We hire out small aerobatic helicopters, with instructors, at flying clubs and indoor halls. Our present fleet spends too much time on the repair bench, so we want a new radio-controlled, flybarless, collective-pitch mini helicopter.

1. Volume is 5,000 a year.
2. The main rotor is 434 mm across and runs at up to 5,300 rpm.
3. Blade pitch reaches at least 10 degrees up and down, with at least 5 degrees of steering pitch on top at either end.
4. Flying mass is 400 g at most, battery included.
5. It flies on the packs we own: 3-cell lithium-polymer, 11.1 V, 750 mAh, 60 x 21 x 23.5 mm, with an XT30 plug and a balance lead.
6. It holds its heading at full power.
7. It goes into our hire case with the main blades fitted. The case measures 500 x 100 x 160 mm inside.
8. Staff change the battery at the field without tools.
9. Hirers break main blades, landing gear and tail rotors. Each must come off with hand tools, with nothing else removed except the cover.
10. It is flown from grass and dusty floors, in dry weather only.
11. It has its own 2.4 GHz receiver. Some clubs add theirs, either a 5 V type or a 3.3 V type with a 3-pin JST ZH lead. A 3.3 V receiver must not fit a 5 V socket.
12. Both rotors stop on a transmitter switch and on loss of signal.

We expect a maker of flying models with the usual shop: moulding, machining, sheet and laminate cutting, printing, electronics assembly and final assembly. It will have outside suppliers for castings, extrusions, pressings, rubber, heat treatment, plating, motors and standard parts.

**Design reasoning**

**What the rotor asks for**

Three loads set most of the sizes. At 5,300 rpm (555 rad/s) an 11.7 g blade, with its centre of mass about 111 mm out, pulls 0.0117 x 555² x 0.111 = 400 N. I design for 430 N. Full negative thrust on the ground I take as 18 N down on the hub. Main rotor torque I put at 0.35 N m in the hardest climb, an estimate still to be tested.

**Torque without gears**

A small fast motor with an 8:1 reduction would be lighter. But an 80-tooth wheel of module 0.5 is 40 mm across, so it saves no room over a flat 43 mm outrunner, and when a hirer strikes the ground the teeth take the blow. I drive the shaft directly. At 650 rpm/V, 5,300 rpm needs 8.2 V, which leaves 2.9 V of the nominal 11.1 V for losses. The peak torque takes about 24 A. That is up to 24 x 11.1 = 266 W in for 0.35 x 555 = 194 W out, with nothing to spare under the motor's 270 W, so its heat in a long climb has to be worked out before release. The price is a 63 g motor.

The tail must push 0.35 / 0.2775 = 1.3 N. A belt or shaft from the main rotor would need a variable-pitch tail and a fourth servo, with the pitch linkage out where hirers hit things. A second small outrunner with a fixed-pitch moulded propeller needs three wires. I expect 1.7 N from it at 25,000 rpm. The tail axis lies 277.5 mm behind the shaft, which leaves 16 mm between the two rotor discs.

The main shaft is hardened 42CrMo4, 97 mm long. It slides through two bearings in the motor and a third in a block above the servos. Cross bolts with plain shanks drive it at both ends. A collar on the motor's upper bearing takes the downward thrust.

**430 N on a 3 mm spindle**

Separate axles screwed into the hub would put each blade's pull into the hub's threads. One spindle right through lets the two pulls cancel, and the hub is left with torque, lift and control moments. The spindle floats in two rubber dampers. Its tapped ends are the weak section: 3.9 mm² of steel, so 430 N plus an estimated 26 N of damper squeeze gives 117 MPa. The M2 end screws see 456 / 2.07 = 220 MPa, against the 640 MPa at which a class 8.8 screw yields. The tightening torque must leave room for that pull.

Hub and grips are milled from 7075-T6. The mounts are milled too, in 6061. At this volume castings would suit several of these pieces. I keep wrought metal where the blades pull, and accept the machining on the mounts.

The blades are moulded in PA6-GF30. Beside the eye about 28 mm² carries the pull, or 15 MPa. The hole's edge sees about three times that, and a moulded eye has a weld line. Its fatigue strength isn't shown yet and must be worked out, then proved on a spin rig. Each blade turns on one M2 bolt, which clamps it by friction, so it folds by hand and comes off with one nut.

Three servos stand round the shaft and move the swashplate through straight links. At 12 degrees of pitch, a blade taken as 27 mm wide throughout twists itself flat with 0.0117 x 0.027² / 12 x 555² x 0.203 = 0.044 N m. On the 17 mm horn that is 2.6 N. Both blades on a single 10 mm servo arm would ask 0.052 N m, against 0.1 N m rated. The linkage gives -11 to +12 degrees. A tilt of 10 degrees moves the 10 mm link balls by 1.7 mm and adds about 6 degrees.

**A frame the battery slides into**

Two 1 mm side plates, 26 mm over their faces, form the frame. I choose phenolic laminate over aluminium sheet. It weighs about half as much, does not short against the boards and lets the radio through. It is less stiff than carbon-fibre laminate, so frame vibration needs a test. Routing suits 5,000 sets, and changing a plate takes no new die. Two inner doublers of the same sheet tie motor mount, bearing block and boom mount together. The boom is a drawn eight-sided aluminium tube, 9.4 x 12 mm with a 1 mm wall, clamped in a slit mount.

The pack lies low in the nose on a moulded tray, held by a strap. The tray slides in on two rails and clicks home. It should let go at roughly 17 N, to be tested. A bay that opens from below would have the pack changed between the skids and need a door.

The motor board hangs above the pack under a moulded carrier, and the flight unit is taped on top with damping foam. The main motor's three wires run forward outside the left plate. The tail wires run through the boom and are tied to the motor mount. No wire crosses a moving joint.

The 5 V receiver port shares the servos' small plug and pin order. The 3.3 V port is a JST ZH socket of 1.5 mm pitch, against 1.25 mm for the 5 V ones, so the plugs do not interchange.

For the cover, two thermoformed halves would leave a seam along the nose, where it lands. I blow one closed PETG body and trim it on a router. It hangs on two rubber grommets and a tongue at the chin, and pulls off forwards once its rear is spread off the posts. It is open round the motor, for air. The landing gear is one PA6 moulding on four screws, reached from below.

**Putting it together**

Bell, shaft, motor mount, servo mount, collar and bearing block go together first. Slid on the shaft, the block is centred before its screws are tightened. Doublers, boom mount and side plates close round this core, then come the carrier with its board and the servos. Swashplate, links and head follow from above. Landing gear, tail, flight unit, blades, battery and canopy come last. The servo links run 11.5 mm beside the servos' axes, so a straight driver reaches the screws.

**Against the list**

1. 5,000 a year: the moulds, machining and routing suit it. Not costed.
2. 434 mm: met, 2 x (27 + 190). 5,300 rpm: missed. The motor should reach it, but the thrust bearings see 430 + 26 = 456 N against a static rating of about 450 N. That is no reserve at all, and a crushed bearing can jam a grip in flight, near people. Before release the grips must take a larger thrust bearing with a static reserve for shocks, though it makes the head thicker and heavier. The next size, 3 x 8 x 3.5 mm, has to go in through the fork, which is 8.6 mm wide, and would leave 0.3 mm of metal on either side. It is also 0.7 mm thicker, while the spindle's end screws stand only 0.4 mm from the blades. So the grip's barrel and fork, the blade bolt and the room for folding have to be worked out anew, and the bearing's static rating checked against the 456 N. That head is to be tested at 5,300 rpm behind a screen before anyone flies it, and the motor board's program lets the governor go no higher. The model still has the smaller thrust bearings.
3. Pitch: met. At 10 degrees up, the servo arms' throw of 40 degrees allows 9.5 degrees of tilt, and 5 degrees of steering need about 8. At 10 degrees down they need about 9, and the full 10 are there. At 12 degrees up the flight unit cuts the tilt to about 8 degrees.
4. Mass: met on paper, at 345 g. The canopy may come out heavier, and about 365 g is possible. To be weighed.
5. Pack: met. It has 0.8 mm of play lengthwise, 3 mm across and about 2 mm above.
6. Heading: 1.7 N against 1.3 N, to be tested.
7. Case: met, at about 445 mm over the tail disc, 84 mm over the folded blades and 140 mm high. The blades must be folded at zero pitch, or they slope up and down.
8. Battery change without tools: met. Canopy, plug, tray and strap all open by hand.
9. Breakable parts: met. One bolt and nut for each blade, two screws for the propeller, four for the landing gear.
10. Dust: bearing shields are the only seals, and the head is open. Wear is to be tested. Grass taller than 62 - 44.4 = 17.6 mm reaches the tail propeller. The clubs' grass height is still to be asked, and may call for a higher tail.
11. Receivers: met by the different sockets for the 3.3 V type, and its own is on the flight board. A 5 V type with the usual 2.54 mm plug needs an adapter lead, which the model lacks.
12. Stopping: the flight unit cuts both throttles. Without a brake the rotors coast, for a time still to be measured. To be tested.

The other weak spot is the motor board. Both motors at their limits draw 24 + 4 = 28 A, and servos and radio up to 2 A more, which is all that an XT30 plug takes for short times, against about 15 A steadily. I allow the 30 A in bursts only, whose length the board's program must yet limit, and the board's heat must be measured on the first one built.

design.py (build123d, millimetres) builds the pieces and their assembly, and ends with product, the parts list, where each made piece names the folder of its shop programs. Its other words: bodies: what moves as one, the first standing still; joins: how the copies of a body hold; joints: a tree, each at 0 in the pose drawn; loops: pins that close a linkage; cables: drawn only; order: each copy with the way it comes from, and how far; show: about six seconds of the product at work; along: threaded on before the wire is fixed; in_place: wound, tied or threaded where it sits; yearly: how many are made in a year; spec: the ratings, loads, sizes and flows of such a product; drives: what moves each axis; balances: it walks, flies, swims or balances. Part 1 of 3:

FILE: design.py
"""RC flybarless mini helicopter: 434 mm collective-pitch rotor, direct drive to both rotors, blow-moulded canopy.
x forward, y to the left, z up, from the floor under the main shaft."""

import functools
import math

from build123d import *


# ---- Axes and linkage
ROTOR_Z = 133
BLADE_BOLT_R = 27
HORN_R = 17
PITCH_LINK = 29
INNER_BALL_R, OUTER_BALL_R = 10, 19
DRIVER_PIVOT = (-3.6, -14)  # x and z from the rotor's centre
DRIVER_ARM, DRIVER_LINK, DRIVER_Y = 14, 14, 6.3
SERVO_ANGLES = (180, 60, -60)
SERVO_Z, SERVO_ARM, SERVO_LINK = 82, 10, 22.8
SERVO_OFFSET = 11.5  # beside the link, so that a driver passes the doubler's screw heads
SERVO_THROW = 40
PITCH_RANGE, SWASH_TILT, CYCLIC = (-11, 12), 10, 7  # collective, the swashplate's tilt, and the pitch that this adds
BOOM_Z = 63
TAIL_X, TAIL_Z = -277.5, 62
POSE_PITCH = -9
POSE_PROP = 27

# ---- Threads and standard parts
PITCH = {1.6: 0.35, 2: 0.4, 2.5: 0.45, 3: 0.5}
CAP_HEAD = {1.6: (3, 1.5), 2: (3.8, 1.5), 2.5: (4.5, 2)}  # ISO 4762: head, key
NUT = {1.6: (3.2, 1.3), 2: (4, 2)}  # flats, height of the hexagon
LOCKNUT_H = 2.8  # M2, with its nylon ring
BLADE_BOLT, CROSS_BOLT = (14, 9), (12, 6.5)  # M2 class 12.9: length, plain shank
CLEAR, MOTOR_CLEAR, PILOT, TAPPING_CLEAR = 1.8, 2.7, 1.35, 1.9  # holes for M1.6, M2.5 and 1.7 tapping screws
SEAT_FIT, BOND_PLAY = 0.01, 0.02  # seats of captive bearings, and room for retaining compound
LEAD_IN, SPIGOT_PLAY = 0.3, 0.05
SLIDE_PLAY = 0.01  # main shaft and spindle slide in their bearings, and in the anodised hub and collar
SHAFT_BEARING = (4, 9, 4)  # 684ZZ
GRIP_BEARING = (3, 6, 2.5)  # MR63ZZ
THRUST_BEARING = (3, 6, 2.8)  # F3-6M
DRIVER_BEARING, DRIVER_FLANGE = (2, 5, 2.5), (6.2, 0.6)  # MF52ZZ
SWASH_BEARING = (12, 18, 4)  # 6701ZZ

# ---- Rotor head, from the rotor's centre
SPINDLE_D, SPINDLE_L = 3, 38.8
DAMPER = (2.95, 5.95, 2.9)
DAMPER_SQUEEZE = 0.15  # under its stepped washer, so that the two dampers centre the spindle
STEP_WASHER = (3.05, 5, 0.6)
GRIP_SPACER = (3.05, 4.4, 1.4)
GRIP_SHIM = (4.2, 6, 0.1)
END_WASHER = (2.1, 5, 0.2)
BARREL_D, HUB_HALF, HUB_FLAT, HUB_STEM = 9, 9.4, 3.9, 3.3
HUB_COLLAR_X, HUB_BORE, DAMPER_SEAT = 6.2, 3.8, (6, 2.65)
HUB_WAIST, HUB_BOTTOM, CROSS_BOLT_Z = 3.6, -16.5, -9
HUB_POCKET, HUB_POCKET_Z, HUB_FLAT_SIZE = (9.6, 4.6, 1.6), 2.4, (14, 5, 2.1)  # long, wide, corner
HUB_FLUTE, HUB_FLUTE_Z, HUB_FLUTE_DEPTH = (6, 2), -8.2, 0.5
BOLT_HOLE, BLADE_HOLE, BOLT_CUP = 2.05, 3, 4  # for the M2 bolts' plain shanks
GRIP_X = HUB_HALF - DAMPER_SEAT[1] + DAMPER[2] - DAMPER_SQUEEZE + STEP_WASHER[2]
GRIP_SHOULDER_X = GRIP_X + GRIP_BEARING[2]
GRIP_SEAT_X = GRIP_SHOULDER_X + GRIP_SPACER[2]
GRIP_SHOULDER_D, GRIP_RELIEF, GRIP_BARREL_END, FORK_ROOT = 4.8, 6.1, 19, 21.5
FORK_WIDTH, FORK_HEIGHT, FORK_CORNER, FORK_BEVEL = 8.6, 8.4, 1, 0.5
FORK_FLARE, FORK_FLARE_ANGLE = 1.5, 30
FORK_VENT, FORK_VENT_X = (3.6, 2), FORK_ROOT + 0.2
CUP_D, CUP_TOP, CUP_BEVEL, BOLT_SEAT = 6, 5.4, 0.7, 4.8
HORN_T, HORN_BOSS = 3.6, 5
BLADE_ROOT_R, BLADE_ROOT_T, BLADE_PAD, BLADE_PAD_BEVEL = 5, 4.2, 24, 0.5
BLADE_WASHER, BLADE_PLAY = (BLADE_HOLE, 10, 0.2), 0.05
FORK_GAP = BLADE_ROOT_T + 2 * BLADE_WASHER[2] + BLADE_PLAY
BLADE_SLEEVE = (BOLT_HOLE, 2.9, 4.5)  # centres the washers, and is short of the gap, so that the fork squeezes the blade
BLADE_EDGE = 0.7  # trailing edge
BLADE_STATIONS = [  # from the bolt: span, leading edge, trailing edge, thickness
    (0, -3.6, 3.6, 3.4), (4.5, -4.8, 5.2, 3.4), (8, -5.6, 7.2, 3.2), (14, -6.8, 12, 2.9), (28, -7.5, 22.5, 2.9), (84, -7.5, 20.5, 2.6),
    (110, -7.5, 17, 2.3), (182, -7.5, 15, 2), (187.5, -6, 14.7, 1.7), (190, -2.5, 14.5, 1.2)]

# ---- Links and drivers
BALL_D, BALL_TOP, STUD_NECK, STUD_COLLAR, STUD_REACH, STUD_THREAD = 3.175, 1.15, 1.4, 2.8, 2.5, 2.9
STUD_KEY, STUD_KEY_DEPTH, STUD_RELIEF = 1.5, 1.5, (1.2, 0.8)
GUIDE_PIN_D, GUIDE_PIN_L, GUIDE_PIN_ENDS, GUIDE_PIN_NECK = 1.9, 12.5, (3.2, 10.8), 1.4
GUIDE_KEY_L = 1.4  # a hexagon on the tip, for a nut driver
GUIDE_SLEEVE = (1.5, 2, 5)
EYE_D, EYE_T = 5.4, 1.6
EYE_SOCKET, EYE_MOUTH, EYE_FLARE = 3.19, 3, 3.4  # no shake on the ball; the mouth stretches 6 % as it snaps on
END_D, END_L, ROD_GRIP = 3.2, 7.2, 3.2
ROD_D, ROD_BODY_D, ROD_BODY_L, TOMMY_HOLE = 1.6, 2.4, 12, 1
ARM_BOSS, ARM_GAP, ARM_T, KNUCKLE_D = 6.8, 0.4, 3, 5
ARM_WIDTH = 2 * DRIVER_BEARING[2] + ARM_GAP
ARM_BOSS_L = ARM_WIDTH - 2 * DRIVER_FLANGE[1]
PIVOT_SHIM, CENTRE_SHIM = (2.05, 3.5, 0.3), (2.05, 3.5, ARM_GAP)
KNUCKLE_PIN, KNUCKLE_BORE, KNUCKLE_PLAY = (2, 8), 2.03, 0.05  # ISO 2338 m6 pin

# ---- Swashplate, from its centre
SWASH_BALL_D, SWASH_BALL_W, SWASH_BALL_BORE = 7, 5.2, 4.05
SWASH_CUP_D, SWASH_CUP_W, SWASH_CUP_PLAY, SWASH_CUP_FIT = 9, 2, 0.06, 0.045
INNER_D, INNER_TOP, INNER_UNDER, INNER_LIP, INNER_LUG = 12.8, 2.7, -2.4, 7.4, 3.6
SWASH_SEAT_TOP = -3.5
OUTER_D, OUTER_LIP, OUTER_BOTTOM = 21, 16.8, -8
OUTER_ARM_W, OUTER_ARM_IN, OUTER_ARM_TOP, OUTER_ARM_UNDER, OUTER_HEEL = 3.4, 13.6, 1.8, -6.4, 12.5
GUIDE_X, GUIDE_T, GUIDE_TOP, GUIDE_SLOT, GUIDE_FOOT = -25.5, 2, 119.5, 2.2, (7, 12, 3)
GUIDE_SCREWS, GUIDE_ROUND = [(-28.8, 3.6), (-28.8, -3.6)], 0.5

# ---- Main drive
SHAFT_D, SHAFT_BOTTOM, SHAFT_TOP = 4, 30.5, ROTOR_Z - 5.5
MOTOR_D, MOTOR_TOP, MOTOR_SCREW_R = 43, 54, 8
MOTOR_BEARINGS_Z, BELL_BOLT_Z = (50, 40), 33.3  # the bell's cross bolt takes the torque and the lift
SHAFT_FLAT, SHAFT_FLAT_L = 0.3, 4
COLLAR_D, COLLAR_Z, COLLAR_H, COLLAR_NOSE = 8.6, 60.4, 4.6, 5.4
MOUNT_T, MOUNT_SCREWS_X = 4, (27, -27.7)
MOUNT_PILOT, MOUNT_PILOT_H = 10.5, 1  # centres the motor from below and the servo mount from above
SERVO_CASE = (22, 10, 17)  # long, wide, deep
SERVO_END, SERVO_EAR, SERVO_EAR_T, SERVO_SEAT_R = 4.6, 2.2, 1.2, 8
SERVO_HOLES_Z = (SERVO_Z + SERVO_END + SERVO_EAR, SERVO_Z + SERVO_END - SERVO_CASE[0] - SERVO_EAR)
SERVO_HORN_T = 1.4
LUG_W, LUG_L = 4.4, 5.4
SERVO_MOUNT_Z, SERVO_MOUNT_T, SERVO_MOUNT_H, SERVO_MOUNT_SCREW_R = MOTOR_TOP + MOUNT_T, 2, 6.4, 7.2
SERVO_MOUNT_D, SERVO_MOUNT_BORE = 11.2, 6
BLOCK_Z, BLOCK_T, BLOCK_SCREWS_X, BLOCK_FRONT_X = 86.8, 4.5, (-39.5, -34), 26.3
BLOCK_SCREW_Z, BLOCK_LIP = BLOCK_Z + BLOCK_T / 2, 7.8

# ---- Frame
PLATE_T, FRAME_HALF, CORE_HALF, FRAME_Z = 1, 12, 7.5, 21.5
SPACER_D = 4
SPIGOT_HOLE, SPIGOT_H = 2.8, 0.9  # spacers stand in the doublers, the end block in the boom's wall
LOW_SCREW_Z, HIGH_SCREW_Z = MOTOR_TOP + MOUNT_T / 2, 70.7
BOOM_MOUNT_X, BOOM_MOUNT_Z, BOOM_MOUNT_SCREWS_X, BOOM_BOLTS_X = (-62, -41.5), (53.5, 73.5), (-46, -58.3), (-44.8, -59.2)
BOOM_WINDOW, BOOM_MOUNT_CORNER = (8.6, 7.6, 1.6), 0.8
BOOM_SLIT, BOOM_STOP, BOOM_LEAD_IN = 1.5, 1, 0.5
GEAR_X, GEAR_MOUNT, GEAR_MOUNT_SCREWS_Z, GEAR_SCREW_Y = (-30.7, 33.5), (5, 8.5), (23.7, 27.7), 6.2
TAB, TAB_PLAY = 5, 0.1
BRACE_Z, BRACE_X, BRACE_TABS_X = 24.5, (-27.5, 30), (-9.7, 9.7)
FLOOR_Z, FLOOR_X, FLOOR_TABS_X, TONGUE = FRAME_Z + GEAR_MOUNT[1], (24, 67), (28, 60), (77, 10)
RAIL_X, RAIL, RAIL_SCREWS, RAIL_SCREW_Z = 44, (26, 5.8, 4), (-6, 6), 32.5
RAIL_FLARE, RAIL_FLARE_ANGLE = 1, 30
TRAY_Z, TRAY_X, TRAY_HALF, TRAY_T, TRAY_PLAY = 34, (25, 66), 10.8, 1.2, 0.2
DECK_T = 1.8  # carries the pack clear of the rails, however hard the strap squeezes the pad
TRAY_STOP, TRAY_TAB = (1.6, 9, 4.5), 7  # thick, wide, high; the finger tab's reach
TRAY_HEEL, PACK_PLAY = 3.5, 0.8  # the lip behind the pack, and its room
FINGER, FINGER_SLIT, TRAY_CATCH, CATCH_ANGLE = (27, 2.8), 1.2, 0.6, 55
BATTERY, BATTERY_X, BATTERY_PAD = (60, 21, 23.5), 65.5, (42, 13, 1)
STRAP_X, STRAP, STRAP_LAP = 72.5, (9, 1.2), 16  # ahead of the side plates, closed on the pack's left side
CARRIER_X, CARRIER_Z, CARRIER_WALL, CARRIER_H, CARRIER_SCREWS_X = (26, 79), 74, 1.2, 4.2, (33.5, 53.5, 68)
CARRIER_SCREW_Z, CARRIER_BOSS = CARRIER_Z - 2.3, (3.6, 4.2)
CARRIER_PILOT_DEPTH = CARRIER_BOSS[1] + 0.1
POST_X, POST_Z, POST_D, POST_NECK, POST_TIP = -38.5, 83, 4, 2.4, 3.2
GROMMET_Y, GROMMET_D, GROMMET_WAIST, GROMMET_W = 20.9, 6.6, 4.6, 3
WING_ANGLE = 16  # the wings close toward the tail, and the grommets lean with them

# ---- Electronics
BOARD_CORNER, ESC_T, FC_T = 1, 1.6, 1
ESC, ESC_X, ESC_Z, ESC_HOLES = (56, 23.6), 54, 65.3, [(19.8, 5.2), (9, -9.1), (-25.6, 9)]
FC, FC_X, FC_HOLES = (32, 24), 51.5, [(0, 9.4), (0, -9.4)]
FC_TAPE, FC_WALL, FC_BASE_H, FC_LID_H, FC_PLAY, FC_HEAD_ROOM, FC_SEAT = 1, 1.2, 3, 6.2, 0.3, 3.6, 1.5
FC_Z = CARRIER_Z + FC_TAPE + FC_BASE_H
SERVO_SOCKETS_Y, LINK_SOCKET_Y, RECEIVER_SOCKET_Y, FC_WINDOW = (-6.8, 6.8, 0), 7, -1.2, 22.4
SATELLITE_AT = (FC[0] / 2 + 0.5, -8)  # the mouth of the 3.3 V receiver port, which stands out into the lid's opening
FC_BUTTONS, FC_LAMPS = [(-6, 8.4), (-6, -8.4)], [(5.5, 9.6), (5.5, 7.6)]
FC_ANTENNA = (7, -9.8)
XT30_PITCH, MR30_PITCH, POWER_PIN_HOLE, POWER_PIN_REACH = 5, 3.5, 1.9, 13.2  # from the pins to the mouth
XT30_AT, ESC_LINK_Y = (16.5, -4.4), 7.4  # on the motor board
MOTOR_SOCKETS_X, TAIL_SOCKET_Y, SOCKET_WINDOW = 43.5, -11.3, (14, 72.3)  # the motors plug in through the side plates: the window's width and top
TIE_X, TIE, TIE_ROOM, TIE_HEAD = -21.5, (1.8, 0.8), (3.2, 5.4), (3.6, 3.4, 2.8)

# ---- Tail
BOOM_X, BOOM_W, BOOM_H, BOOM_WALL = (-268, BOOM_MOUNT_X[1] - BOOM_STOP), 9.4, 12, 1
BOOM_FLATS, BOOM_CORNER, BOOM_PLAY = (3.4, 7), 2, 0.05
FIN_SCREWS_X = (-253.5, -265)
END_BLOCK = (18, 2.5, 4.4)  # thin enough for the tail motor's plug to pass it
TAIL_DOUBLER_T, TAIL_MOTOR_D, TAIL_MOTOR_L = 1.2, 16.5, 13
TAIL_MOTOR_HOLES = [(0, 4.3), (0, -4.3), (-6.4, 0)]
PROP_HUB, PROP_BORE, PROP_SCREW_R, PROP_PITCH = (10, 4.4), 2.1, 3.1, 60  # 1.7 N at 25,000 rpm, against 1.3 N at the main motor's peak
PROP_STATIONS = [  # radius, leading edge, trailing edge, thickness
    (4, 2.6, -2.6, 1.7), (9, 4.2, -4.4, 1.5), (16, 6, -7.6, 1.3), (24, 5.6, -7, 1.2), (34, 4.6, -5.6, 1),
    (42.5, 3.8, -4.2, 0.9), (44.4, 2.4, -2.8, 0.8)]

# ---- Landing gear
GEAR_T, GEAR_ROUND, GEAR_KNEE, GEAR_BOSS = 2, 0.4, 14, (4.2, 4.5)
GEAR_FEET = [(-62, 33), (66, 18)]  # x, and y of the skid's outer face at the floor
GEAR_LEG_W, GEAR_LEG_TOP, GEAR_SWEEP = 9, 19, 22  # the legs sweep back from under the knee; the front leg's angle
SKID_HEEL, SKID_DEPTH = (-51.5, 1), (7.5, 3.3)  # x and z of the heel; the skid's depth at the rear leg and at the front leg
SKID_WAIST_X, SKID_LIFT_X, SKID_TOE = -32, 31, (54, 7.5, 1.1)  # where the skid leaves the rear leg, and the floor; the toe's x, z and depth
TOE_TAPER = [(55, 16.7), (36, 17.8)]  # the toe's inner face runs out toward the point

# ---- Canopy
CANOPY_WALL = 1
CANOPY_FRAMES = [  # the battens' points: x; z of the keel; z and half width of the belt; z that the flank aims at; y and z of the shoulder's crease; z of the deck; rise of the spine
    (123, 48.5, 50, 1.5, 51, 0.8, 51.3, 51.5, 0),
    (122.5, 45, 48.5, 5, 52, 2, 53.3, 53.6, 0),
    (113, 39.5, 47.5, 8.5, 57, 3.5, 61.5, 62, 0.2),
    (98, 32.5, 48, 13, 64.5, 6, 73.5, 74, 0.8),
    (80, 25.5, 51, 18.5, 73, 10, 84.5, 85.2, 1.1),
    (60, 21, 55, 23.5, 81, 15, 94, 95.7, 1),
    (40, 20.5, 62, 28, 88, 18, 99, 102, 0),
    (20, 23, 68.5, 29.5, 99.5, 14, 101.5, 102.5, 0),
    (0, 34, 74, 30, 102.5, 13, 103, 103.5, 0),
    (-22, 48.5, 79, 26, 104.5, 12, 105, 105.5, 0),
    (-46, 65.5, 82, 19.5, 102, 9, 102.5, 103, 0),
    (-62, 71, 85, 12.5, 97, 6, 97.5, 98, 0)]
BELLY_FULL, SPINE_SHARE = 0.72, 0.62  # how square the bilge is; the spine's share of the deck's width
COAMING = [  # the collar round the rotor head: z, x of its front and rear, half width; above the rim it closes in a dome, which is trimmed off
    (92, 34.5, -55, 25.2), (100, 31.3, -54, 23.7), (108, 28.1, -53, 22.3), (116, 24.9, -50, 20.8), (120, 14, -30, 9), (120.5, 9, -5, 2)]
COAMING_X, COAMING_FULL = 8, 0.58  # where it is widest, and how square
CANOPY_RIM = [(45, 110), (26, 109), (3, 106.5), (-20, 103), (-41, 97), (-52, 90.5), (-56.5, 84.5), (-48, 78.5), (-36, 73), (-20, 67), (-4, 60.5)]
CANOPY_NOTCH = [CANOPY_RIM[-1], (9, 60), (27, 57), (42, 52), (50, 44.5), (49, 37), (43.5, 29)]
CATCH_X, CATCH, CATCH_FUNNEL = 72, (3, 15, 3.2), (1.7, 1)  # thick, wide, top over the floor; the funnel's depth and rise
CATCH_PLAY = 0.25

# ---- Worked out
PLATE_Y = FRAME_HALF + PLATE_T
DOUBLER_Y = CORE_HALF + PLATE_T
FIN_Y = BOOM_W / 2 + PLATE_T
DECK_Z, DECK_HALF = TRAY_Z + TRAY_T, TRAY_HALF - FINGER[1] - FINGER_SLIT
BATTERY_Z = DECK_Z + DECK_T + BATTERY_PAD[2]
BATTERY_REAR, BATTERY_FRONT = BATTERY_X - BATTERY[0] / 2, BATTERY_X + BATTERY[0] / 2
BASE = (Align.CENTER, Align.CENTER, Align.MIN)
SIDES = (1, -1)


def cosd(a):
    return math.cos(math.radians(a))


def sind(a):
    return math.sin(math.radians(a))


def polar(r, angle):
    return r * cosd(angle), r * sind(angle)


def knee(a, first, b, second, side):
    """Where two bars meet that start from a and b."""
    turn = math.degrees(math.atan2(b[1] - a[1], b[0] - a[0]))
    turn += side * math.degrees(math.acos((first ** 2 + math.dist(a, b) ** 2 - second ** 2) / (2 * first * math.dist(a, b))))
    return a[0] + first * cosd(turn), a[1] + first * sind(turn)


def swash_height(pitch):
    return ROTOR_Z + HORN_R * sind(pitch) - math.sqrt(PITCH_LINK ** 2 - (HORN_R * cosd(pitch) - INNER_BALL_R) ** 2)


def servo_tip(pitch):
    """The servo arm's ball at a collective pitch: sideways from the link's line, and z."""
    return knee((SERVO_OFFSET, SERVO_Z), SERVO_ARM, (0, swash_height(pitch)), SERVO_LINK, 1)


def servo_angle(pitch):
    return math.degrees(math.asin((servo_tip(pitch)[1] - SERVO_Z) / SERVO_ARM))


# ---- Modelling aids

def place(origin, z_dir=(0, 0, 1), x_dir=None):
    return Plane(origin, x_dir=x_dir, z_dir=z_dir).location


def outline(corners):
    """A flat face through corners (x, y), or (x, y, radius) where they are rounded."""
    turns = []
    for a, b, c in zip(corners[-1:] + corners[:-1], corners, corners[1:] + corners[:1]):
        at = Vector(*b[:2])
        back, on = (Vector(*a[:2]) - at).normalized(), (Vector(*c[:2]) - at).normalized()
        radius, half = b[2] if len(b) > 2 else 0, back.get_angle(on) / 2
        run = radius * cosd(half) / sind(half)
        turns.append((at + back * run, at + (back + on).normalized() * (radius / sind(half) - radius) if radius else None, at + on * run))
    edges = [Edge.make_three_point_arc(*t) for t in turns if t[1] is not None]
    edges += [Edge.make_line(t[2], u[0]) for t, u in zip(turns, turns[1:] + turns[:1]) if (t[2] - u[0]).length > 1e-6]
    face = Face(Wire(edges))
    return face if face.normal_at().Z > 0 else -face


def mirrored(half):
    """Corners of one side (y > 0), followed by those of the other."""
    return half + [(c[0], -c[1], *c[2:]) for c in reversed(half) if c[1]]


def turn(corners, mode=Mode.ADD):
    """Revolves a profile of (r, z) about Z."""
    revolve(Plane.XZ * outline(corners), Axis.Z, mode=mode)


def holes(spots, d, depth):
    """Spots are (point, the way in)."""
    with Locations(*[place(*spot) for spot in spots]):
        Cylinder(d / 2, depth, align=BASE, mode=Mode.SUBTRACT)


def countersinks(spots, d, size=LEAD_IN):
    """Lead-ins at 45 degrees on holes of d."""
    with Locations(*[place(*spot) for spot in spots]):
        Cone(d / 2 + size, d / 2, size, align=BASE, mode=Mode.SUBTRACT)


def both_ends(length):
    """Spots that go inward from the ends of a hole along z."""
    return [((0, 0, s * length / 2), (0, 0, -s)) for s in SIDES]


def tap_depths(d, grip):
    """Depth of thread and of core hole for a screw that goes in by grip."""
    return round(grip + 1.7 * PITCH[d], 1), round(grip + 3.4 * PITCH[d], 1)


def blind_threads(spots, d, grip):
    thread, core = tap_depths(d, grip)
    holes(spots, d, thread)
    holes(spots, d - PITCH[d], core)


def both_sides(points, y):
    """Spots that go inward from the faces at +y and -y, at points (x, z)."""
    return [((x, s * y, z), (0, -s, 0)) for s in SIDES for x, z in points]


def servo_spots(z):
    """The three servos' screws at one height."""
    return [(Rot(0, 0, a) * Pos(SERVO_SEAT_R, SERVO_OFFSET, z)).position for a in SERVO_ANGLES]


def servo_threads(z):
    return [(tuple(p), (*polar(-1, a), 0)) for p, a in zip(servo_spots(z), SERVO_ANGLES)]


def inside_corners(sketch):
    """The vertices at which a sketch's outline turns inward."""
    face = sketch.faces()[0]
    ring = lambda v: sum(face.is_inside(Vector(v) + Vector(*polar(0.05, a + 1))) for a in range(0, 360, 20))
    return [v for v in sketch.vertices() if ring(v) > 10]


def faired(rows):
    """Twice as many rows, nearer to the battens that the given ones steer."""
    mix = lambda *shares: tuple(sum(k * v for (k, _), v in zip(shares, column)) for column in zip(*(row for _, row in shares)))
    between = [q for a, b, c in zip(rows, rows[1:], rows[2:]) for q in (mix((1 / 2, a), (1 / 2, b)), mix((1 / 8, a), (3 / 4, b), (1 / 8, c)))]
    return [rows[0], *between, mix((1 / 2, rows[-2]), (1 / 2, rows[-1])), rows[-1]]


def along(steps, *poles):
    """Points on a Bezier curve, all but its last."""
    last = len(poles) - 1
    return [sum((Vector(p) * (math.comb(last, i) * (k / steps) ** i * (1 - k / steps) ** (last - i)) for i, p in enumerate(poles)), Vector()) for k in range(steps)]


def both_halves(half):
    """A ring of points from its left half, which begins and ends in the middle plane."""
    return half + [Vector(p.X, -p.Y, p.Z) for p in half[-2:0:-1]]


def lofted(rings, axis, wall, creases=()):
    """A solid through rings of points that follow each other along an axis, or the room that far inside it. The skin folds at the points named in creases."""
    wires = []
    for k, ring in enumerate(rings):
        before, after = rings[max(k - 1, 0)], rings[min(k + 1, len(rings) - 1)]
        side = lambda j: (ring[j] - ring[j - 1]).normalized()
        points = [p - (after[j] - before[j]).cross(side(j) + side((j + 1) % len(ring))).normalized() * wall for j, p in enumerate(ring)]
        if ring is before or ring is after:
            level = sum(p.dot(axis) for p in points) / len(points)
            points = [p + axis * (level - p.dot(axis)) for p in points]
        runs = [(points * 2)[a:b + 1] for a, b in zip(creases, [*creases[1:], creases[0] + len(points)])] if creases else []
        wires.append(Wire([Edge.make_spline(run, parameters=list(range(len(run)))) for run in runs] or
                          [Edge.make_spline(points, periodic=True, parameters=list(range(len(points) + 1)))]))
    return Solid.make_loft(wires)


def make_ring(bore, outside, width):
    with BuildPart() as ring:
        Cylinder(outside / 2, width, align=BASE)
        Hole(bore / 2)
    return ring.part


# ---- Canopy

def canopy_frame(x, keel, belt, half, aim, shoulder_y, shoulder_z, deck, rise):
    """From the keel up: bilge, flank, the ledge inside the shoulder's crease, and the spine."""
    foot_y, drop = SPINE_SHARE * shoulder_y, deck - shoulder_z
    foot, crown = (x, foot_y, deck - drop * SPINE_SHARE ** 2), (x, 0, deck + rise)
    return both_halves([*along(7, (x, 0, keel), (x, BELLY_FULL * half, keel), (x, half, belt + BELLY_FULL * (keel - belt)), (x, half, belt)),
                        *along(6, (x, half, belt), (x, half, aim), (x, shoulder_y, shoulder_z)),
                        *along(2, (x, shoulder_y, shoulder_z), (x, (shoulder_y + foot_y) / 2, deck - drop * SPINE_SHARE), foot),
                        *along(2, foot, (x, foot_y / 2, deck + rise), crown), Vector(crown)])


def coaming_ring(z, front, rear, half):
    widest, side = (COAMING_X, half, z), COAMING_FULL * half
    toward = lambda x: (COAMING_X + COAMING_FULL * (x - COAMING_X), half, z)
    return both_halves([*along(8, (rear, 0, z), (rear, side, z), toward(rear), widest), *along(4, widest, toward(front), (front, side, z), (front, 0, z)), Vector(front, 0, z)])


@functools.cache
def canopy_hull(wall=0):
    return lofted([canopy_frame(*row) for row in faired(CANOPY_FRAMES)], Vector(1, 0, 0), wall, (13, 15, 19, 21))


@functools.cache
def canopy_body(wall=0):
    """The closed body as it is blown, or the room that far inside it."""
    return canopy_hull(wall) + lofted([coaming_ring(*row) for row in faired(COAMING)], Vector(0, 0, 1), wall)


def canopy_outline():
    """What the trimming leaves, seen from the side."""
    chin, ahead = CANOPY_NOTCH[-1][0], CANOPY_FRAMES[0][0] + 7
    with BuildSketch() as side:
        with BuildLine():
            Spline(*CANOPY_RIM)
            Spline(*CANOPY_NOTCH)
            Polyline(CANOPY_NOTCH[-1], (chin, 0), (ahead, 0), (ahead, CANOPY_RIM[0][1]), CANOPY_RIM[0])
        make_face()
    return side.face()


def make_canopy():
    with BuildPart() as canopy:
        add(canopy_body())
        add(canopy_body(CANOPY_WALL), mode=Mode.SUBTRACT)
        extrude(Plane.XZ * canopy_outline(), 40, both=True, mode=Mode.INTERSECT)
        holes([((POST_X, 40, POST_Z), (0, -1, 0))], GROMMET_WAIST, 80)
    return canopy.part


def catch_slot():
    """The slot for the floor's tongue, funnelled toward it."""
    slot = PLATE_T / 2 + CATCH_PLAY
    side = outline(mirrored([(CATCH[0], slot), (CATCH_FUNNEL[0], slot), (0, slot + CATCH_FUNNEL[1])]))
    return Solid.extrude(Plane.XZ * Pos(CATCH_X, FLOOR_Z + PLATE_T / 2, -TONGUE[1] / 2 - CATCH_PLAY) * side, (0, -TONGUE[1] - 2 * CATCH_PLAY, 0))


def make_canopy_catch():
    """Bonded on the canopy's belly, whose curve its foot follows."""
    thick, wide, over = CATCH
    with BuildPart() as catch:
        extrude(Plane.YZ.offset(CATCH_X) * outline([(wide / 2, 0), (wide / 2, FLOOR_Z + over, 1), (-wide / 2, FLOOR_Z + over, 1), (-wide / 2, 0)]), thick)
        add(canopy_hull(CANOPY_WALL), mode=Mode.INTERSECT)
        add(catch_slot(), mode=Mode.SUBTRACT)
    return catch.part


POST_L = GROMMET_Y + GROMMET_W / 2 + 2.6 - DOUBLER_Y
POST_GROOVE = (GROMMET_Y - GROMMET_W / 2 - DOUBLER_Y, GROMMET_Y + GROMMET_W / 2 - DOUBLER_Y)


def make_canopy_post():
    low, high = POST_GROOVE
    with BuildPart() as post:
        turn([(0, 0), (POST_D / 2, 0), (POST_D / 2, low), (POST_NECK / 2, low), (POST_NECK / 2, high), (POST_TIP / 2, high),
              (POST_TIP / 2, high + 0.8), (0.8, POST_L), (0, POST_L)])
        blind_threads([((0, 0, 0), (0, 0, 1))], 1.6, 3)
    return post.part


# ---- Blades and rotor head

def airfoil(x, lead, trail, thick):
    """A symmetric section, thickest at its first quarter and slim behind, to keep its mass forward."""
    halves = [Edge.make_bezier((x, lead, 0), (x, lead, s * 0.84 * thick), (x, 0.7 * lead + 0.3 * trail, s * 0.44 * thick), (x, trail, s * BLADE_EDGE / 2)) for s in SIDES]
    return Face(Wire([*halves, Edge.make_line(halves[0] @ 1, halves[1] @ 1)]))


def make_blade():
    with BuildPart() as blade:
        loft([airfoil(*station) for station in BLADE_STATIONS], ruled=True)
        with BuildPart() as pad:
            extrude(outline(mirrored([(-BLADE_ROOT_R, BLADE_ROOT_R + 0.9, BLADE_ROOT_R - 0.1), (BLADE_PAD + 4, 0, 0.8)])), BLADE_ROOT_T / 2, both=True)
            chamfer(pad.edges().filter_by(Plane.XY), BLADE_PAD_BEVEL)
        Hole(BLADE_HOLE / 2)
        countersinks(both_ends(BLADE_ROOT_T)[1:], BLADE_HOLE)
    return blade.part


def make_blade_sleeve():
    return make_ring(*BLADE_SLEEVE)


HUB_ENDS, HUB_FOOT = [((s * HUB_HALF, 0, 0), (-s, 0, 0)) for s in SIDES], ((0, 0, HUB_BOTTOM), (0, 0, 1))
HUB_PIVOTS = [((s * DRIVER_PIVOT[0], s * HUB_STEM, DRIVER_PIVOT[1]), (0, -s, 0)) for s in SIDES]


def make_hub():
    r, lug = BARREL_D / 2, -DRIVER_PIVOT[0] + 2.3
    with BuildPart() as hub:
        with BuildSketch(Plane.YZ) as end_view:
            Circle(r)
            Rectangle(2 * HUB_STEM, -HUB_BOTTOM, align=(Align.CENTER, Align.MAX))
            fillet(inside_corners(end_view), 1.6)
        extrude(amount=HUB_COLLAR_X, both=True)
        side = [(HUB_COLLAR_X, r), (HUB_COLLAR_X, -r), (HUB_WAIST, -6.2, 1.1), (HUB_WAIST, -11.8, 1.1), (lug, -12.6, 1), (lug, HUB_BOTTOM, 2.2)]
        extrude(Plane.XZ * outline(side + [(-c[0], *c[1:]) for c in reversed(side)]), r, both=True, mode=Mode.INTERSECT)
        Cylinder(r, 2 * HUB_HALF, rotation=(0, 90, 0))
        for s in SIDES:
            with BuildSketch(Plane.XZ.offset(s * HUB_FLAT)):
                RectangleRounded(*HUB_FLAT_SIZE)
            extrude(amount=s, mode=Mode.SUBTRACT)
            with BuildSketch(Plane.XZ.offset(s * (HUB_STEM - HUB_FLUTE_DEPTH))):
                with Locations((0, HUB_FLUTE_Z)):
                    SlotOverall(*HUB_FLUTE, rotation=90)
            extrude(amount=s, mode=Mode.SUBTRACT)
        with BuildSketch(Plane.XY.offset(HUB_POCKET_Z)):
            RectangleRounded(*HUB_POCKET)
        extrude(amount=r, mode=Mode.SUBTRACT)
        holes(HUB_ENDS, *DAMPER_SEAT)
        countersinks(HUB_ENDS, DAMPER_SEAT[0])
        holes([((HUB_HALF, 0, 0), (-1, 0, 0))], HUB_BORE, 2 * HUB_HALF)
        holes([HUB_FOOT], SHAFT_D, r - HUB_BOTTOM)
        countersinks([HUB_FOOT], SHAFT_D)
        holes([((HUB_WAIST, 0, CROSS_BOLT_Z), (-1, 0, 0))], BOLT_HOLE, 2 * HUB_WAIST)
        holes(HUB_PIVOTS, 2, 2 * HUB_STEM)
    return hub.part


HORN_THREAD = ((STUD_REACH, -HORN_R, 0), (1, 0, 0))
GRIP_END = BLADE_BOLT_R + FORK_WIDTH / 2
GRIP_SEAT, GRIP_RELIEF_X = GRIP_BEARING[1] - SEAT_FIT, GRIP_SEAT_X + GRIP_BEARING[2]


def make_grip():
    r, half = BARREL_D / 2, HORN_T / 2
    with BuildPart() as grip:
        with BuildSketch(Plane.YZ) as end_view:
            Circle(r)
            with Locations((-HORN_R / 2, 0)):
                SlotCenterToCenter(HORN_R, HORN_T)
            fillet(inside_corners(end_view), 2.1)
        extrude(amount=GRIP_BARREL_END)
        plan = [(GRIP_X, r), (GRIP_X, -r - 1.2, 1.1), (STUD_REACH + 2.6, half - HORN_R, 1.1), (STUD_REACH, half - HORN_R), (STUD_REACH, -HORN_R - half),
                (STUD_REACH + HORN_BOSS, -HORN_R - half), (STUD_REACH + HORN_BOSS, half - HORN_R - 0.6, 1.1), (GRIP_BARREL_END - 3.4, -r, 2.1),
                (GRIP_BARREL_END, -r), (GRIP_BARREL_END, r)]
        extrude(outline(plan), r, both=True, mode=Mode.INTERSECT)
        with BuildPart() as fork:
            extrude(outline(mirrored([(GRIP_BARREL_END, FORK_WIDTH / 2), (GRIP_END, FORK_WIDTH / 2, FORK_WIDTH / 2)])), FORK_HEIGHT / 2, both=True)
            chamfer(fork.edges().filter_by(Plane.XY).filter_by_position(Axis.X, FORK_ROOT, GRIP_END), FORK_BEVEL)
        with BuildPart() as cups:  # thicken both cheeks at the bolt
            with Locations((BLADE_BOLT_R, 0, -BOLT_SEAT)):
                Cylinder(CUP_D / 2, BOLT_SEAT + CUP_TOP, align=BASE)
            chamfer(cups.edges().sort_by(Axis.Z)[-1], CUP_BEVEL)
        flare = (GRIP_END, FORK_GAP / 2 + FORK_FLARE * math.tan(math.radians(FORK_FLARE_ANGLE)))
        extrude(Plane.XZ * outline(mirrored([(FORK_ROOT, FORK_GAP / 2, FORK_CORNER), (GRIP_END - FORK_FLARE, FORK_GAP / 2), flare])), r, both=True, mode=Mode.SUBTRACT)
        holes([((GRIP_X, 0, 0), (1, 0, 0))], GRIP_SEAT, GRIP_BEARING[2])
        countersinks([((GRIP_X, 0, 0), (1, 0, 0))], GRIP_SEAT)
        holes([((GRIP_X, 0, 0), (1, 0, 0))], GRIP_SHOULDER_D, GRIP_END)
        holes([((GRIP_SEAT_X, 0, 0), (1, 0, 0))], GRIP_SEAT, GRIP_BEARING[2])
        holes([((GRIP_RELIEF_X, 0, 0), (1, 0, 0))], GRIP_RELIEF, GRIP_END)
        countersinks([((GRIP_END, 0, 0), (-1, 0, 0))], GRIP_RELIEF)
        with BuildSketch(Plane.XY.offset(CUP_TOP)):
            with Locations((FORK_VENT_X, 0)):
                SlotOverall(*FORK_VENT)
        extrude(amount=-CUP_TOP, mode=Mode.SUBTRACT)
        holes([((BLADE_BOLT_R, 0, CUP_TOP), (0, 0, -1))], BOLT_HOLE, 2 * CUP_TOP)
        holes([((BLADE_BOLT_R, 0, CUP_TOP), (0, 0, -1))], BOLT_CUP, CUP_TOP - BOLT_SEAT)
        holes([HORN_THREAD], 1.6, HORN_BOSS + 1)
    return grip.part


def make_spindle():
    with BuildPart() as spindle:
        Cylinder((SPINDLE_D - SLIDE_PLAY) / 2, SPINDLE_L)
        chamfer(spindle.edges().filter_by(GeomType.CIRCLE), 0.1)
        blind_threads(both_ends(SPINDLE_L), 2, 6 - END_WASHER[2])
    return spindle.part


def make_damper():
    return make_ring(*DAMPER)


def make_stepped_washer():
    bore, outside, thick = STEP_WASHER
    with BuildPart() as washer:
        turn([(bore / 2, 0), (outside / 2, 0), (outside / 2, thick - 0.2), (2, thick - 0.2), (2, thick), (bore / 2, thick)])
    return washer.part


def make_grip_spacer():
    return make_ring(*GRIP_SPACER)


# ---- Links and drivers

def stud_body():
    tip, root, relief = -STUD_REACH - STUD_THREAD, STUD_RELIEF[0] / 2, -STUD_REACH - STUD_RELIEF[1]
    with BuildSketch(Plane.XZ) as half:
        add(outline([(0, 0), (0, tip), (root, tip), (0.8, tip + 0.2), (0.8, relief), (root, relief), (root, -STUD_REACH),
                     (STUD_COLLAR / 2, -STUD_REACH), (STUD_COLLAR / 2, 0.25 - STUD_REACH), (STUD_NECK / 2, 0.35 - STUD_REACH, 0.5), (STUD_NECK / 2, 0)]))
        with BuildSketch(mode=Mode.ADD):
            Circle(BALL_D / 2)
            Rectangle(BALL_D, BALL_D, align=(Align.MIN, Align.CENTER), mode=Mode.INTERSECT)
    return half.sketch


def make_ball_stud():
    with BuildPart() as stud:
        revolve(stud_body(), Axis.Z)
        split(bisect_by=Plane.XY.offset(BALL_TOP), keep=Keep.BOTTOM)
        with BuildSketch(Plane.XY.offset(BALL_TOP)):
            RegularPolygon(STUD_KEY / 2, 6, major_radius=False)
        extrude(amount=-STUD_KEY_DEPTH, mode=Mode.SUBTRACT)
        floor = BALL_TOP - STUD_KEY_DEPTH
        turn([(0, floor), (STUD_KEY / 2 - 0.01, floor), (0, floor - 0.3 * STUD_KEY)], Mode.SUBTRACT)
    return stud.part


def make_guide_stud():
    r, neck, (low, high) = GUIDE_PIN_D / 2, GUIDE_PIN_NECK / 2, GUIDE_PIN_ENDS
    with BuildPart() as stud:
        revolve(stud_body(), Axis.Z)
        turn([(0, 0), (r, 0), (r, low), (neck, low), (neck, high), (r, high), (r, GUIDE_PIN_L - LEAD_IN), (r - LEAD_IN, GUIDE_PIN_L), (0, GUIDE_PIN_L)])
        with BuildSketch(Plane.XY.offset(GUIDE_PIN_L)):
            Circle(GUIDE_PIN_D)
            RegularPolygon(STUD_KEY / 2, 6, major_radius=False, mode=Mode.SUBTRACT)
        extrude(amount=-GUIDE_KEY_L, mode=Mode.SUBTRACT)
    return stud.part


def eye_socket():
    """The hollow of a link's eye: the ball's seat between two flared mouths."""
    lip = math.sqrt(EYE_SOCKET ** 2 - EYE_MOUTH ** 2) / 2
    with BuildPart() as socket:
        with BuildSketch(Plane.XZ):
            with BuildLine():
                seat = ThreePointArc((EYE_MOUTH / 2, -lip), (EYE_SOCKET / 2, 0), (EYE_MOUTH / 2, lip))
                Polyline(seat @ 1, (EYE_FLARE / 2, EYE_T / 2), (0, EYE_T / 2), (0, -EYE_T / 2), (EYE_FLARE / 2, -EYE_T / 2), seat @ 0)
            make_face()
        revolve(axis=Axis.Z)
    return socket.part


ROD_THREAD, ROD_THREAD_L = ((END_L, 0, 0), (-1, 0, 0)), ROD_GRIP + 0.55


def make_link_end():
    with BuildPart() as end:
        with BuildSketch():
            Circle(EYE_D / 2)
            add(outline(mirrored([(1.4, 2.2), (3.6, END_D / 2 - 0.3)])))
        extrude(amount=EYE_T / 2, both=True)
        revolve(outline([(EYE_D / 2 - 0.4, 0), (EYE_D / 2 - 0.4, EYE_T / 2 - 0.1), (EYE_D / 2 + 0.6, END_D / 2), (END_L, END_D / 2), (END_L, 0)]), Axis.X)
        add(eye_socket(), mode=Mode.SUBTRACT)
        blind_threads([ROD_THREAD], ROD_D, ROD_GRIP)
    return end.part


def rod_length(link):
    return link - 2 * (END_L - ROD_GRIP)


def make_servo_rod():
    with BuildPart() as rod:
        Cylinder(ROD_D / 2, rod_length(SERVO_LINK))
    return rod.part


def make_pitch_rod():
    """Both threads are right-handed: a pin holds the rod while an end is turned, 0.6 deg of pitch for each half turn."""
    r, end, shoulder = ROD_D / 2, rod_length(PITCH_LINK) / 2, ROD_BODY_L / 2
    with BuildPart() as rod:
        turn(mirrored([(0, end), (r - 0.2, end), (r, end - 0.2), (r, shoulder), (ROD_BODY_D / 2, shoulder - 0.5)]))
        Cylinder(TOMMY_HOLE / 2, ROD_BODY_D, rotation=(90, 0, 0), mode=Mode.SUBTRACT)
    return rod.part


ARM_SEAT, ARM_PIN_HOLE = DRIVER_BEARING[1] - SEAT_FIT, KNUCKLE_PIN[0] + BOND_PLAY


def make_driver_arm():
    with BuildPart() as arm:
        with BuildSketch() as plan:
            Circle(ARM_BOSS / 2)
            add(outline(mirrored([(0, 2.3), (DRIVER_ARM, 1.7)])))
            with Locations((DRIVER_ARM, 0)):
                Circle(KNUCKLE_D / 2)
            fillet(inside_corners(plan), 1.6)
            with Locations((DRIVER_ARM / 2 + 0.5, 0)):
                SlotOverall(6.4, 1.8, mode=Mode.SUBTRACT)
        extrude(amount=ARM_T / 2, both=True)
        Cylinder(ARM_BOSS / 2, ARM_BOSS_L)
        Hole(ARM_SEAT / 2)
        countersinks(both_ends(ARM_BOSS_L), ARM_SEAT)
        with Locations((DRIVER_ARM, 0, 0)):
            Hole(ARM_PIN_HOLE / 2)
            countersinks(both_ends(ARM_T), ARM_PIN_HOLE)
    return arm.part


FORK_EYE = (ARM_T / 2 + KNUCKLE_PLAY, KNUCKLE_PIN[1] / 2)
KNUCKLE_HOLE = ((FORK_EYE[1], 0, 0), (-1, 0, 0))


def make_driver_link():
    """Origin on the knuckle pin, which lies along x; the ball lies below it and to one side."""
    inner, outer = FORK_EYE
    ball, gap = (-DRIVER_Y, -DRIVER_LINK), KNUCKLE_D / 2 + 0.6
    with BuildPart() as link:
        with BuildSketch():
            add(outline([(-outer, 0), (-outer, -7, 3), (ball[0] - 1.7, ball[1] + 1.4), (ball[0] + 1.8, ball[1] - 1), (outer, -5, 2), (outer, 0),
                         (inner, 0), (inner, -gap, 0.5), (-inner, -gap, 0.5), (-inner, 0)]))
            with Locations(ball):
                Circle(EYE_D / 2)
            add(outline([(-2.6, -4.7, 0.5), (2.2, -4.7, 0.5), (-3.5, -11.2, 0.5)]), mode=Mode.SUBTRACT)
        extrude(amount=EYE_T / 2, both=True)
        with Locations(*[(s * (inner + outer) / 2, 0, 0) for s in SIDES]):
            Cylinder(KNUCKLE_D / 2, outer - inner, rotation=(0, 90, 0))
        holes([KNUCKLE_HOLE], KNUCKLE_BORE, 2 * outer)
        countersinks([KNUCKLE_HOLE], KNUCKLE_BORE)
        with Locations(ball):
            add(eye_socket(), mode=Mode.SUBTRACT)
    return link.part


# ---- Swashplate

INNER_FACE, OUTER_FACE = INNER_BALL_R - STUD_REACH, OUTER_BALL_R - STUD_REACH
INNER_THREADS = [((*polar(INNER_FACE, a), 0), (*polar(-1, a), 0)) for a in range(0, 360, 90)]
OUTER_THREADS = [((*polar(OUTER_FACE, a), 0), (*polar(-1, a), 0)) for a in SERVO_ANGLES]
SWASH_SEAT_BOTTOM = SWASH_SEAT_TOP - SWASH_BEARING[2]


def make_swash_ball():
    with BuildPart() as ball:
        Sphere(SWASH_BALL_D / 2)
        Box(SWASH_BALL_D + 1, SWASH_BALL_D + 1, SWASH_BALL_W, mode=Mode.INTERSECT)
        Hole(SWASH_BALL_BORE / 2)
    return ball.part


def make_swash_cup():
    r = (SWASH_CUP_D + SWASH_CUP_FIT) / 2
    with BuildPart() as cup:
        turn([(0, 0), (r - 0.15, 0), (r, 0.15), (r, SWASH_CUP_W - 0.15), (r - 0.15, SWASH_CUP_W), (0, SWASH_CUP_W)])
        Sphere((SWASH_BALL_D + SWASH_CUP_PLAY) / 2, mode=Mode.SUBTRACT)
    return cup.part


def make_swash_inner():
    seat, bore = (SWASH_BEARING[0] - BOND_PLAY) / 2, SWASH_CUP_D / 2
    with BuildPart() as ring:
        with BuildSketch(Plane.XY.offset(INNER_UNDER)) as plan:
            Circle(INNER_D / 2)
            Rectangle(2 * INNER_FACE, INNER_LUG)
            Rectangle(INNER_LUG, 2 * INNER_FACE)
            fillet(inside_corners(plan), 1.05)
        extrude(amount=INNER_TOP - INNER_UNDER)
        turn([(0, INNER_UNDER), (INNER_D / 2, INNER_UNDER), (INNER_D / 2, SWASH_SEAT_TOP), (seat, SWASH_SEAT_TOP),
              (seat, SWASH_SEAT_BOTTOM + 0.3), (seat - 0.3, SWASH_SEAT_BOTTOM), (0, SWASH_SEAT_BOTTOM)])
        turn([(0, SWASH_SEAT_BOTTOM), (bore + 0.5, SWASH_SEAT_BOTTOM), (bore, SWASH_SEAT_BOTTOM + 0.5), (bore, SWASH_CUP_W),
              (INNER_LIP / 2, SWASH_CUP_W), (INNER_LIP / 2, INNER_TOP), (0, INNER_TOP)], Mode.SUBTRACT)
        holes(INNER_THREADS, 1.6, INNER_FACE - bore + 0.5)
    return ring.part


OUTER_RIM = OUTER_FACE + 0.2
OUTER_SEAT = (SWASH_BEARING[1] + BOND_PLAY) / 2
OUTER_INSIDE = [(OUTER_ARM_IN, OUTER_ARM_TOP), (OUTER_ARM_IN, -1.6), (OUTER_D / 2 + 1, SWASH_SEAT_TOP), (OUTER_SEAT + 0.3, SWASH_SEAT_TOP),
                (OUTER_SEAT, SWASH_SEAT_TOP - 0.3), (OUTER_SEAT, SWASH_SEAT_BOTTOM), (OUTER_LIP / 2, SWASH_SEAT_BOTTOM), (OUTER_LIP / 2, OUTER_BOTTOM)]

OUTER_OUTSIDE = [(OUTER_D / 2, OUTER_BOTTOM), (OUTER_D / 2, OUTER_ARM_UNDER), (OUTER_HEEL, OUTER_ARM_UNDER),
                 (OUTER_RIM, OUTER_ARM_UNDER + OUTER_RIM - OUTER_HEEL), (OUTER_RIM, OUTER_ARM_TOP)]


def make_swash_outer():
    with BuildPart() as ring:
        turn(OUTER_INSIDE + OUTER_OUTSIDE)
        with BuildSketch() as plan:
            Circle(OUTER_D / 2 + 0.02)
            with PolarLocations(OUTER_FACE / 2, 3, SERVO_ANGLES[0]):
                Rectangle(OUTER_FACE, OUTER_ARM_W)
            fillet(inside_corners(plan), 2.1)
        extrude(amount=-OUTER_BOTTOM, both=True, mode=Mode.INTERSECT)
        holes(OUTER_THREADS, 1.6, OUTER_FACE - OUTER_ARM_IN + 0.5)
    return ring.part


GUIDE_Z = BLOCK_Z + BLOCK_T


def make_swash_guide():
    """Origin under the middle of the upright."""
    long, wide, high = GUIDE_FOOT
    top = GUIDE_TOP - GUIDE_Z
    with BuildPart() as guide:
        with BuildSketch(Plane.YZ):
            add(outline([(4.4, 0), (3, top, 1.8), (-3, top, 1.8), (-4.4, 0)]))
            with Locations((0, (high + top - 1.8) / 2)):
                SlotOverall(top - high - 2.2, GUIDE_SLOT, rotation=90, mode=Mode.SUBTRACT)
        extrude(amount=GUIDE_T / 2, both=True)
        fillet([e for face in guide.faces().filter_by(Axis.X) for e in face.edges() if e.center().Z > 0.1], GUIDE_ROUND)
        with BuildSketch(Plane.YZ.offset(GUIDE_T / 2 - GUIDE_ROUND)) as foot:
            with Locations((0, high / 2)):
                Rectangle(wide, high)
        extrude(amount=GUIDE_ROUND - long, taper=0.6)
        extrude(foot.sketch, GUIDE_ROUND)
        holes([((x - GUIDE_X, y, -1), (0, 0, 1)) for x, y in GUIDE_SCREWS], CLEAR, high + 2)
    return guide.part


# ---- Main drive

SHAFT_FLAT_Z, SHAFT_BOLTS_Z = COLLAR_Z + COLLAR_H / 2, (ROTOR_Z + CROSS_BOLT_Z, BELL_BOLT_Z)
COLLAR_THREAD = ((-COLLAR_D / 2, 0, COLLAR_H / 2), (1, 0, 0))


def make_main_shaft():
    with BuildPart() as shaft:
        Cylinder((SHAFT_D - SLIDE_PLAY) / 2, SHAFT_TOP - SHAFT_BOTTOM, align=BASE)
        chamfer(shaft.edges().filter_by(GeomType.CIRCLE), 0.3)
        with Locations((-SHAFT_D / 2, 0, SHAFT_FLAT_Z - SHAFT_BOTTOM)):
            Box(2 * SHAFT_FLAT, SHAFT_D, SHAFT_FLAT_L, mode=Mode.SUBTRACT)
        holes([((SHAFT_D, 0, z - SHAFT_BOTTOM), (-1, 0, 0)) for z in SHAFT_BOLTS_Z], BOLT_HOLE, 2 * SHAFT_D)
    return shaft.part


def make_shaft_collar():
    nose = MOTOR_TOP - COLLAR_Z
    with BuildPart() as collar:
        turn([(0, nose), (COLLAR_NOSE / 2, nose), (COLLAR_NOSE / 2, 0), (COLLAR_D / 2, 0), (COLLAR_D / 2, COLLAR_H), (0, COLLAR_H)])
        Hole(SHAFT_D / 2)
        holes([COLLAR_THREAD], 3, COLLAR_D / 2)
    return collar.part


MOTOR_SCREWS = [polar(MOTOR_SCREW_R, a) for a in SERVO_ANGLES]
SERVO_MOUNT_SCREWS = [polar(SERVO_MOUNT_SCREW_R, a + 60) for a in SERVO_ANGLES]
MOUNT_FRONT_THREADS = both_sides([(MOUNT_SCREWS_X[0], MOUNT_T / 2)], FRAME_HALF)
MOUNT_REAR_THREADS = both_sides([(MOUNT_SCREWS_X[1], MOUNT_T / 2)], CORE_HALF)
SPACED_GRIP = 8 - (PLATE_Y - CORE_HALF)


def make_motor_mount():
    front, rear = MOUNT_SCREWS_X
    with BuildPart() as mount:
        with BuildSketch():
            add(outline(mirrored([(front + 3.3, FRAME_HALF, 1), (-6, FRAME_HALF, 6), (-17, CORE_HALF, 6), (rear - 3, CORE_HALF, 1)])))
            add(outline(mirrored([(front - 3, FRAME_HALF - 2.4, 2), (10.5, FRAME_HALF - 2.4, 2)])), mode=Mode.SUBTRACT)
            add(outline(mirrored([(-12.5, CORE_HALF - 2.4, 2), (rear + 3, CORE_HALF - 2.4, 2)])), mode=Mode.SUBTRACT)
            Circle(MOUNT_PILOT / 2, mode=Mode.SUBTRACT)
            with Locations(*MOTOR_SCREWS):
                Circle(MOTOR_CLEAR / 2, mode=Mode.SUBTRACT)
            with Locations(*SERVO_MOUNT_SCREWS):
                Circle(1.6 / 2, mode=Mode.SUBTRACT)
        extrude(amount=MOUNT_T)
        with Locations((0, 0, MOUNT_T / 2)):
            countersinks(both_ends(MOUNT_T), MOUNT_PILOT)
        blind_threads(MOUNT_FRONT_THREADS, 1.6, 4 - PLATE_T)
        blind_threads(MOUNT_REAR_THREADS, 1.6, SPACED_GRIP)
    return mount.part


def servo_lugs(with_arms):
    """The three lugs that the servos' ears bear on, seen from above."""
    back, low, high = SERVO_SEAT_R - LUG_L, SERVO_OFFSET - LUG_W / 2, SERVO_OFFSET + LUG_W / 2
    lug = [(SERVO_SEAT_R, low, 0.5), (SERVO_SEAT_R, high, 0.5), (back, high, 1), (back, low, 0.5)]
    arm = [(SERVO_SEAT_R, low - 1, 1), (SERVO_SEAT_R, high, 0.5), (back, high, 1), (back, low), (-1.2, 2.6), (2.8, 0)]
    return [Rot(0, 0, a) * outline(arm if with_arms else lug) for a in SERVO_ANGLES]


def make_servo_mount():
    with BuildPart() as mount:
        with BuildSketch() as plan:
            Circle(SERVO_MOUNT_D / 2)
            add(servo_lugs(True))
            fillet(inside_corners(plan), 1.6)
        extrude(amount=SERVO_MOUNT_T)
        extrude(servo_lugs(False), SERVO_MOUNT_H)
        with Locations((0, 0, -MOUNT_PILOT_H)):
            Cylinder((MOUNT_PILOT - SPIGOT_PLAY) / 2, MOUNT_PILOT_H, align=BASE)
        Hole(SERVO_MOUNT_BORE / 2)
        with Locations(*SERVO_MOUNT_SCREWS):
            Hole(CLEAR / 2)
        blind_threads(servo_threads(SERVO_HOLES_Z[1] - SERVO_MOUNT_Z), 1.6, 4 - SERVO_EAR_T)
    return mount.part


BLOCK_REAR_THREADS = both_sides([(x, BLOCK_T / 2) for x in BLOCK_SCREWS_X], CORE_HALF)
BLOCK_FRONT_THREADS = both_sides([(BLOCK_FRONT_X, BLOCK_T / 2)], FRAME_HALF)


def make_bearing_block():
    """The shaft centres it before its screws are tightened."""
    rear, front = BLOCK_SCREWS_X[0] - 2.2, BLOCK_FRONT_X
    with BuildPart() as block:
        with BuildSketch() as plan:
            Circle(6.6)
            add(servo_lugs(True))
            add(outline([(-4, 6.2), (-8.7, 11.2), (-12, CORE_HALF), (rear, CORE_HALF, 0.5), (rear, -CORE_HALF, 0.5), (GUIDE_X + GUIDE_T / 2, -CORE_HALF, 1),
                         (GUIDE_X + GUIDE_T / 2, 4), (-4, 4)]))
            add(outline([(-2, 7), (0, 0), (12, 0), (12, 2.4), (front - 2.3, 2.4), (front - 2.3, -FRAME_HALF, 0.5), (front + 2.3, -FRAME_HALF, 0.5), (front + 2.3, FRAME_HALF, 0.5),
                         (front - 2.3, FRAME_HALF, 0.5), (front - 2.3, 6.2), (7, 6.2), (4, 7)]))
            fillet(inside_corners(plan), 1.05)
            with Locations((sum(BLOCK_SCREWS_X) / 2 + 1.4, 0)):
                RectangleRounded(7.4, 5.4, 1.6, mode=Mode.SUBTRACT)
            with Locations(*GUIDE_SCREWS):
                Circle(1.6 / 2, mode=Mode.SUBTRACT)
        extrude(amount=BLOCK_T)
        holes([((0, 0, 0), (0, 0, 1))], SHAFT_BEARING[1] + BOND_PLAY, SHAFT_BEARING[2])
        countersinks([((0, 0, 0), (0, 0, 1))], SHAFT_BEARING[1] + BOND_PLAY)
        Hole(BLOCK_LIP / 2)
        blind_threads(servo_threads(SERVO_HOLES_Z[0] - BLOCK_Z), 1.6, 4 - SERVO_EAR_T)
        blind_threads(BLOCK_REAR_THREADS + BLOCK_FRONT_THREADS, 1.6, 4 - PLATE_T)
    return block.part


# ---- Frame. The plates lie flat, with the product's x and z as their x and y

SPACED_SCREWS = [(x, LOW_SCREW_Z) for x in (MOUNT_SCREWS_X[1], *BOOM_MOUNT_SCREWS_X)]
FRONT_SCREWS = [(MOUNT_SCREWS_X[0], LOW_SCREW_Z), (BLOCK_FRONT_X, BLOCK_SCREW_Z)]
GEAR_MOUNT_SCREWS = [(x, z) for x in GEAR_X for z in GEAR_MOUNT_SCREWS_Z]
PLATE_TAPPING = [(RAIL_X + x, RAIL_SCREW_Z) for x in RAIL_SCREWS] + [(x, CARRIER_SCREW_Z) for x in CARRIER_SCREWS_X]
PLATE_SLOTS = [(x, BRACE_Z + PLATE_T / 2) for x in BRACE_TABS_X] + [(x, FLOOR_Z + PLATE_T / 2) for x in FLOOR_TABS_X]
DOUBLER_SCREWS = [(x, HIGH_SCREW_Z) for x in BOOM_MOUNT_SCREWS_X] + [(x, BLOCK_SCREW_Z) for x in BLOCK_SCREWS_X]
BOOM_BOLTS = [(x, BOOM_Z) for x in BOOM_BOLTS_X]
PLATE_HOLES = SPACED_SCREWS + FRONT_SCREWS + GEAR_MOUNT_SCREWS
DOUBLER_HOLES = DOUBLER_SCREWS + BOOM_BOLTS + [(POST_X, POST_Z)]
BOOM_MOUNT_MID = sum(BOOM_BOLTS_X) / 2


def make_side_plate():
    top, neck = LOW_SCREW_Z + 2.8, GUIDE_Z + 0.4
    ahead, behind, lintel = MOTOR_SOCKETS_X + SOCKET_WINDOW[0] / 2, MOTOR_SOCKETS_X - SOCKET_WINDOW[0] / 2, SOCKET_WINDOW[1]
    with BuildPart() as plate:
        with BuildSketch():
            add(outline([(-34.8, FRAME_Z, 2), (37.5, FRAME_Z, 2), (45, 27.5, 4), (66, 27.5, 3), (66, 62, 6), (71, 68, 3), (71, CARRIER_Z, 2), (33, CARRIER_Z, 3),
                         (29, neck, 2.5), (23, neck, 2.5), (23, 28, 4), (-22.7, 28, 4), (-24.7, top, 2.6), (-30.7, top, 2.6), (-30.7, 33.5, 1.1), (-33.2, 33.5, 1.1),
                         (-45, 52, 2), (-42.6, top, 2.4), (-61.3, top, 2.6), (-61.3, 53.2, 2.6), (-54, 52.2, 6), (-42, 37.5, 40)]))
            add(outline([(31, 39, 1.5), (56, 39, 1.5), (31, 63, 1.5)]), mode=Mode.SUBTRACT)  # windows under the canopy
            add(outline([(61, 40.5, 1.5), (61, 67, 1.5), (ahead, 67, 1), (ahead, lintel, 1.05), (behind, lintel, 1.05), (behind, 64, 1.5)]), mode=Mode.SUBTRACT)
            with Locations(*PLATE_HOLES):
                Circle(CLEAR / 2, mode=Mode.SUBTRACT)
            with Locations(*PLATE_TAPPING):
                Circle(TAPPING_CLEAR / 2, mode=Mode.SUBTRACT)
            with Locations(*PLATE_SLOTS):
                SlotCenterToCenter(TAB, PLATE_T + TAB_PLAY, mode=Mode.SUBTRACT)
        extrude(amount=PLATE_T)
    return plate.part
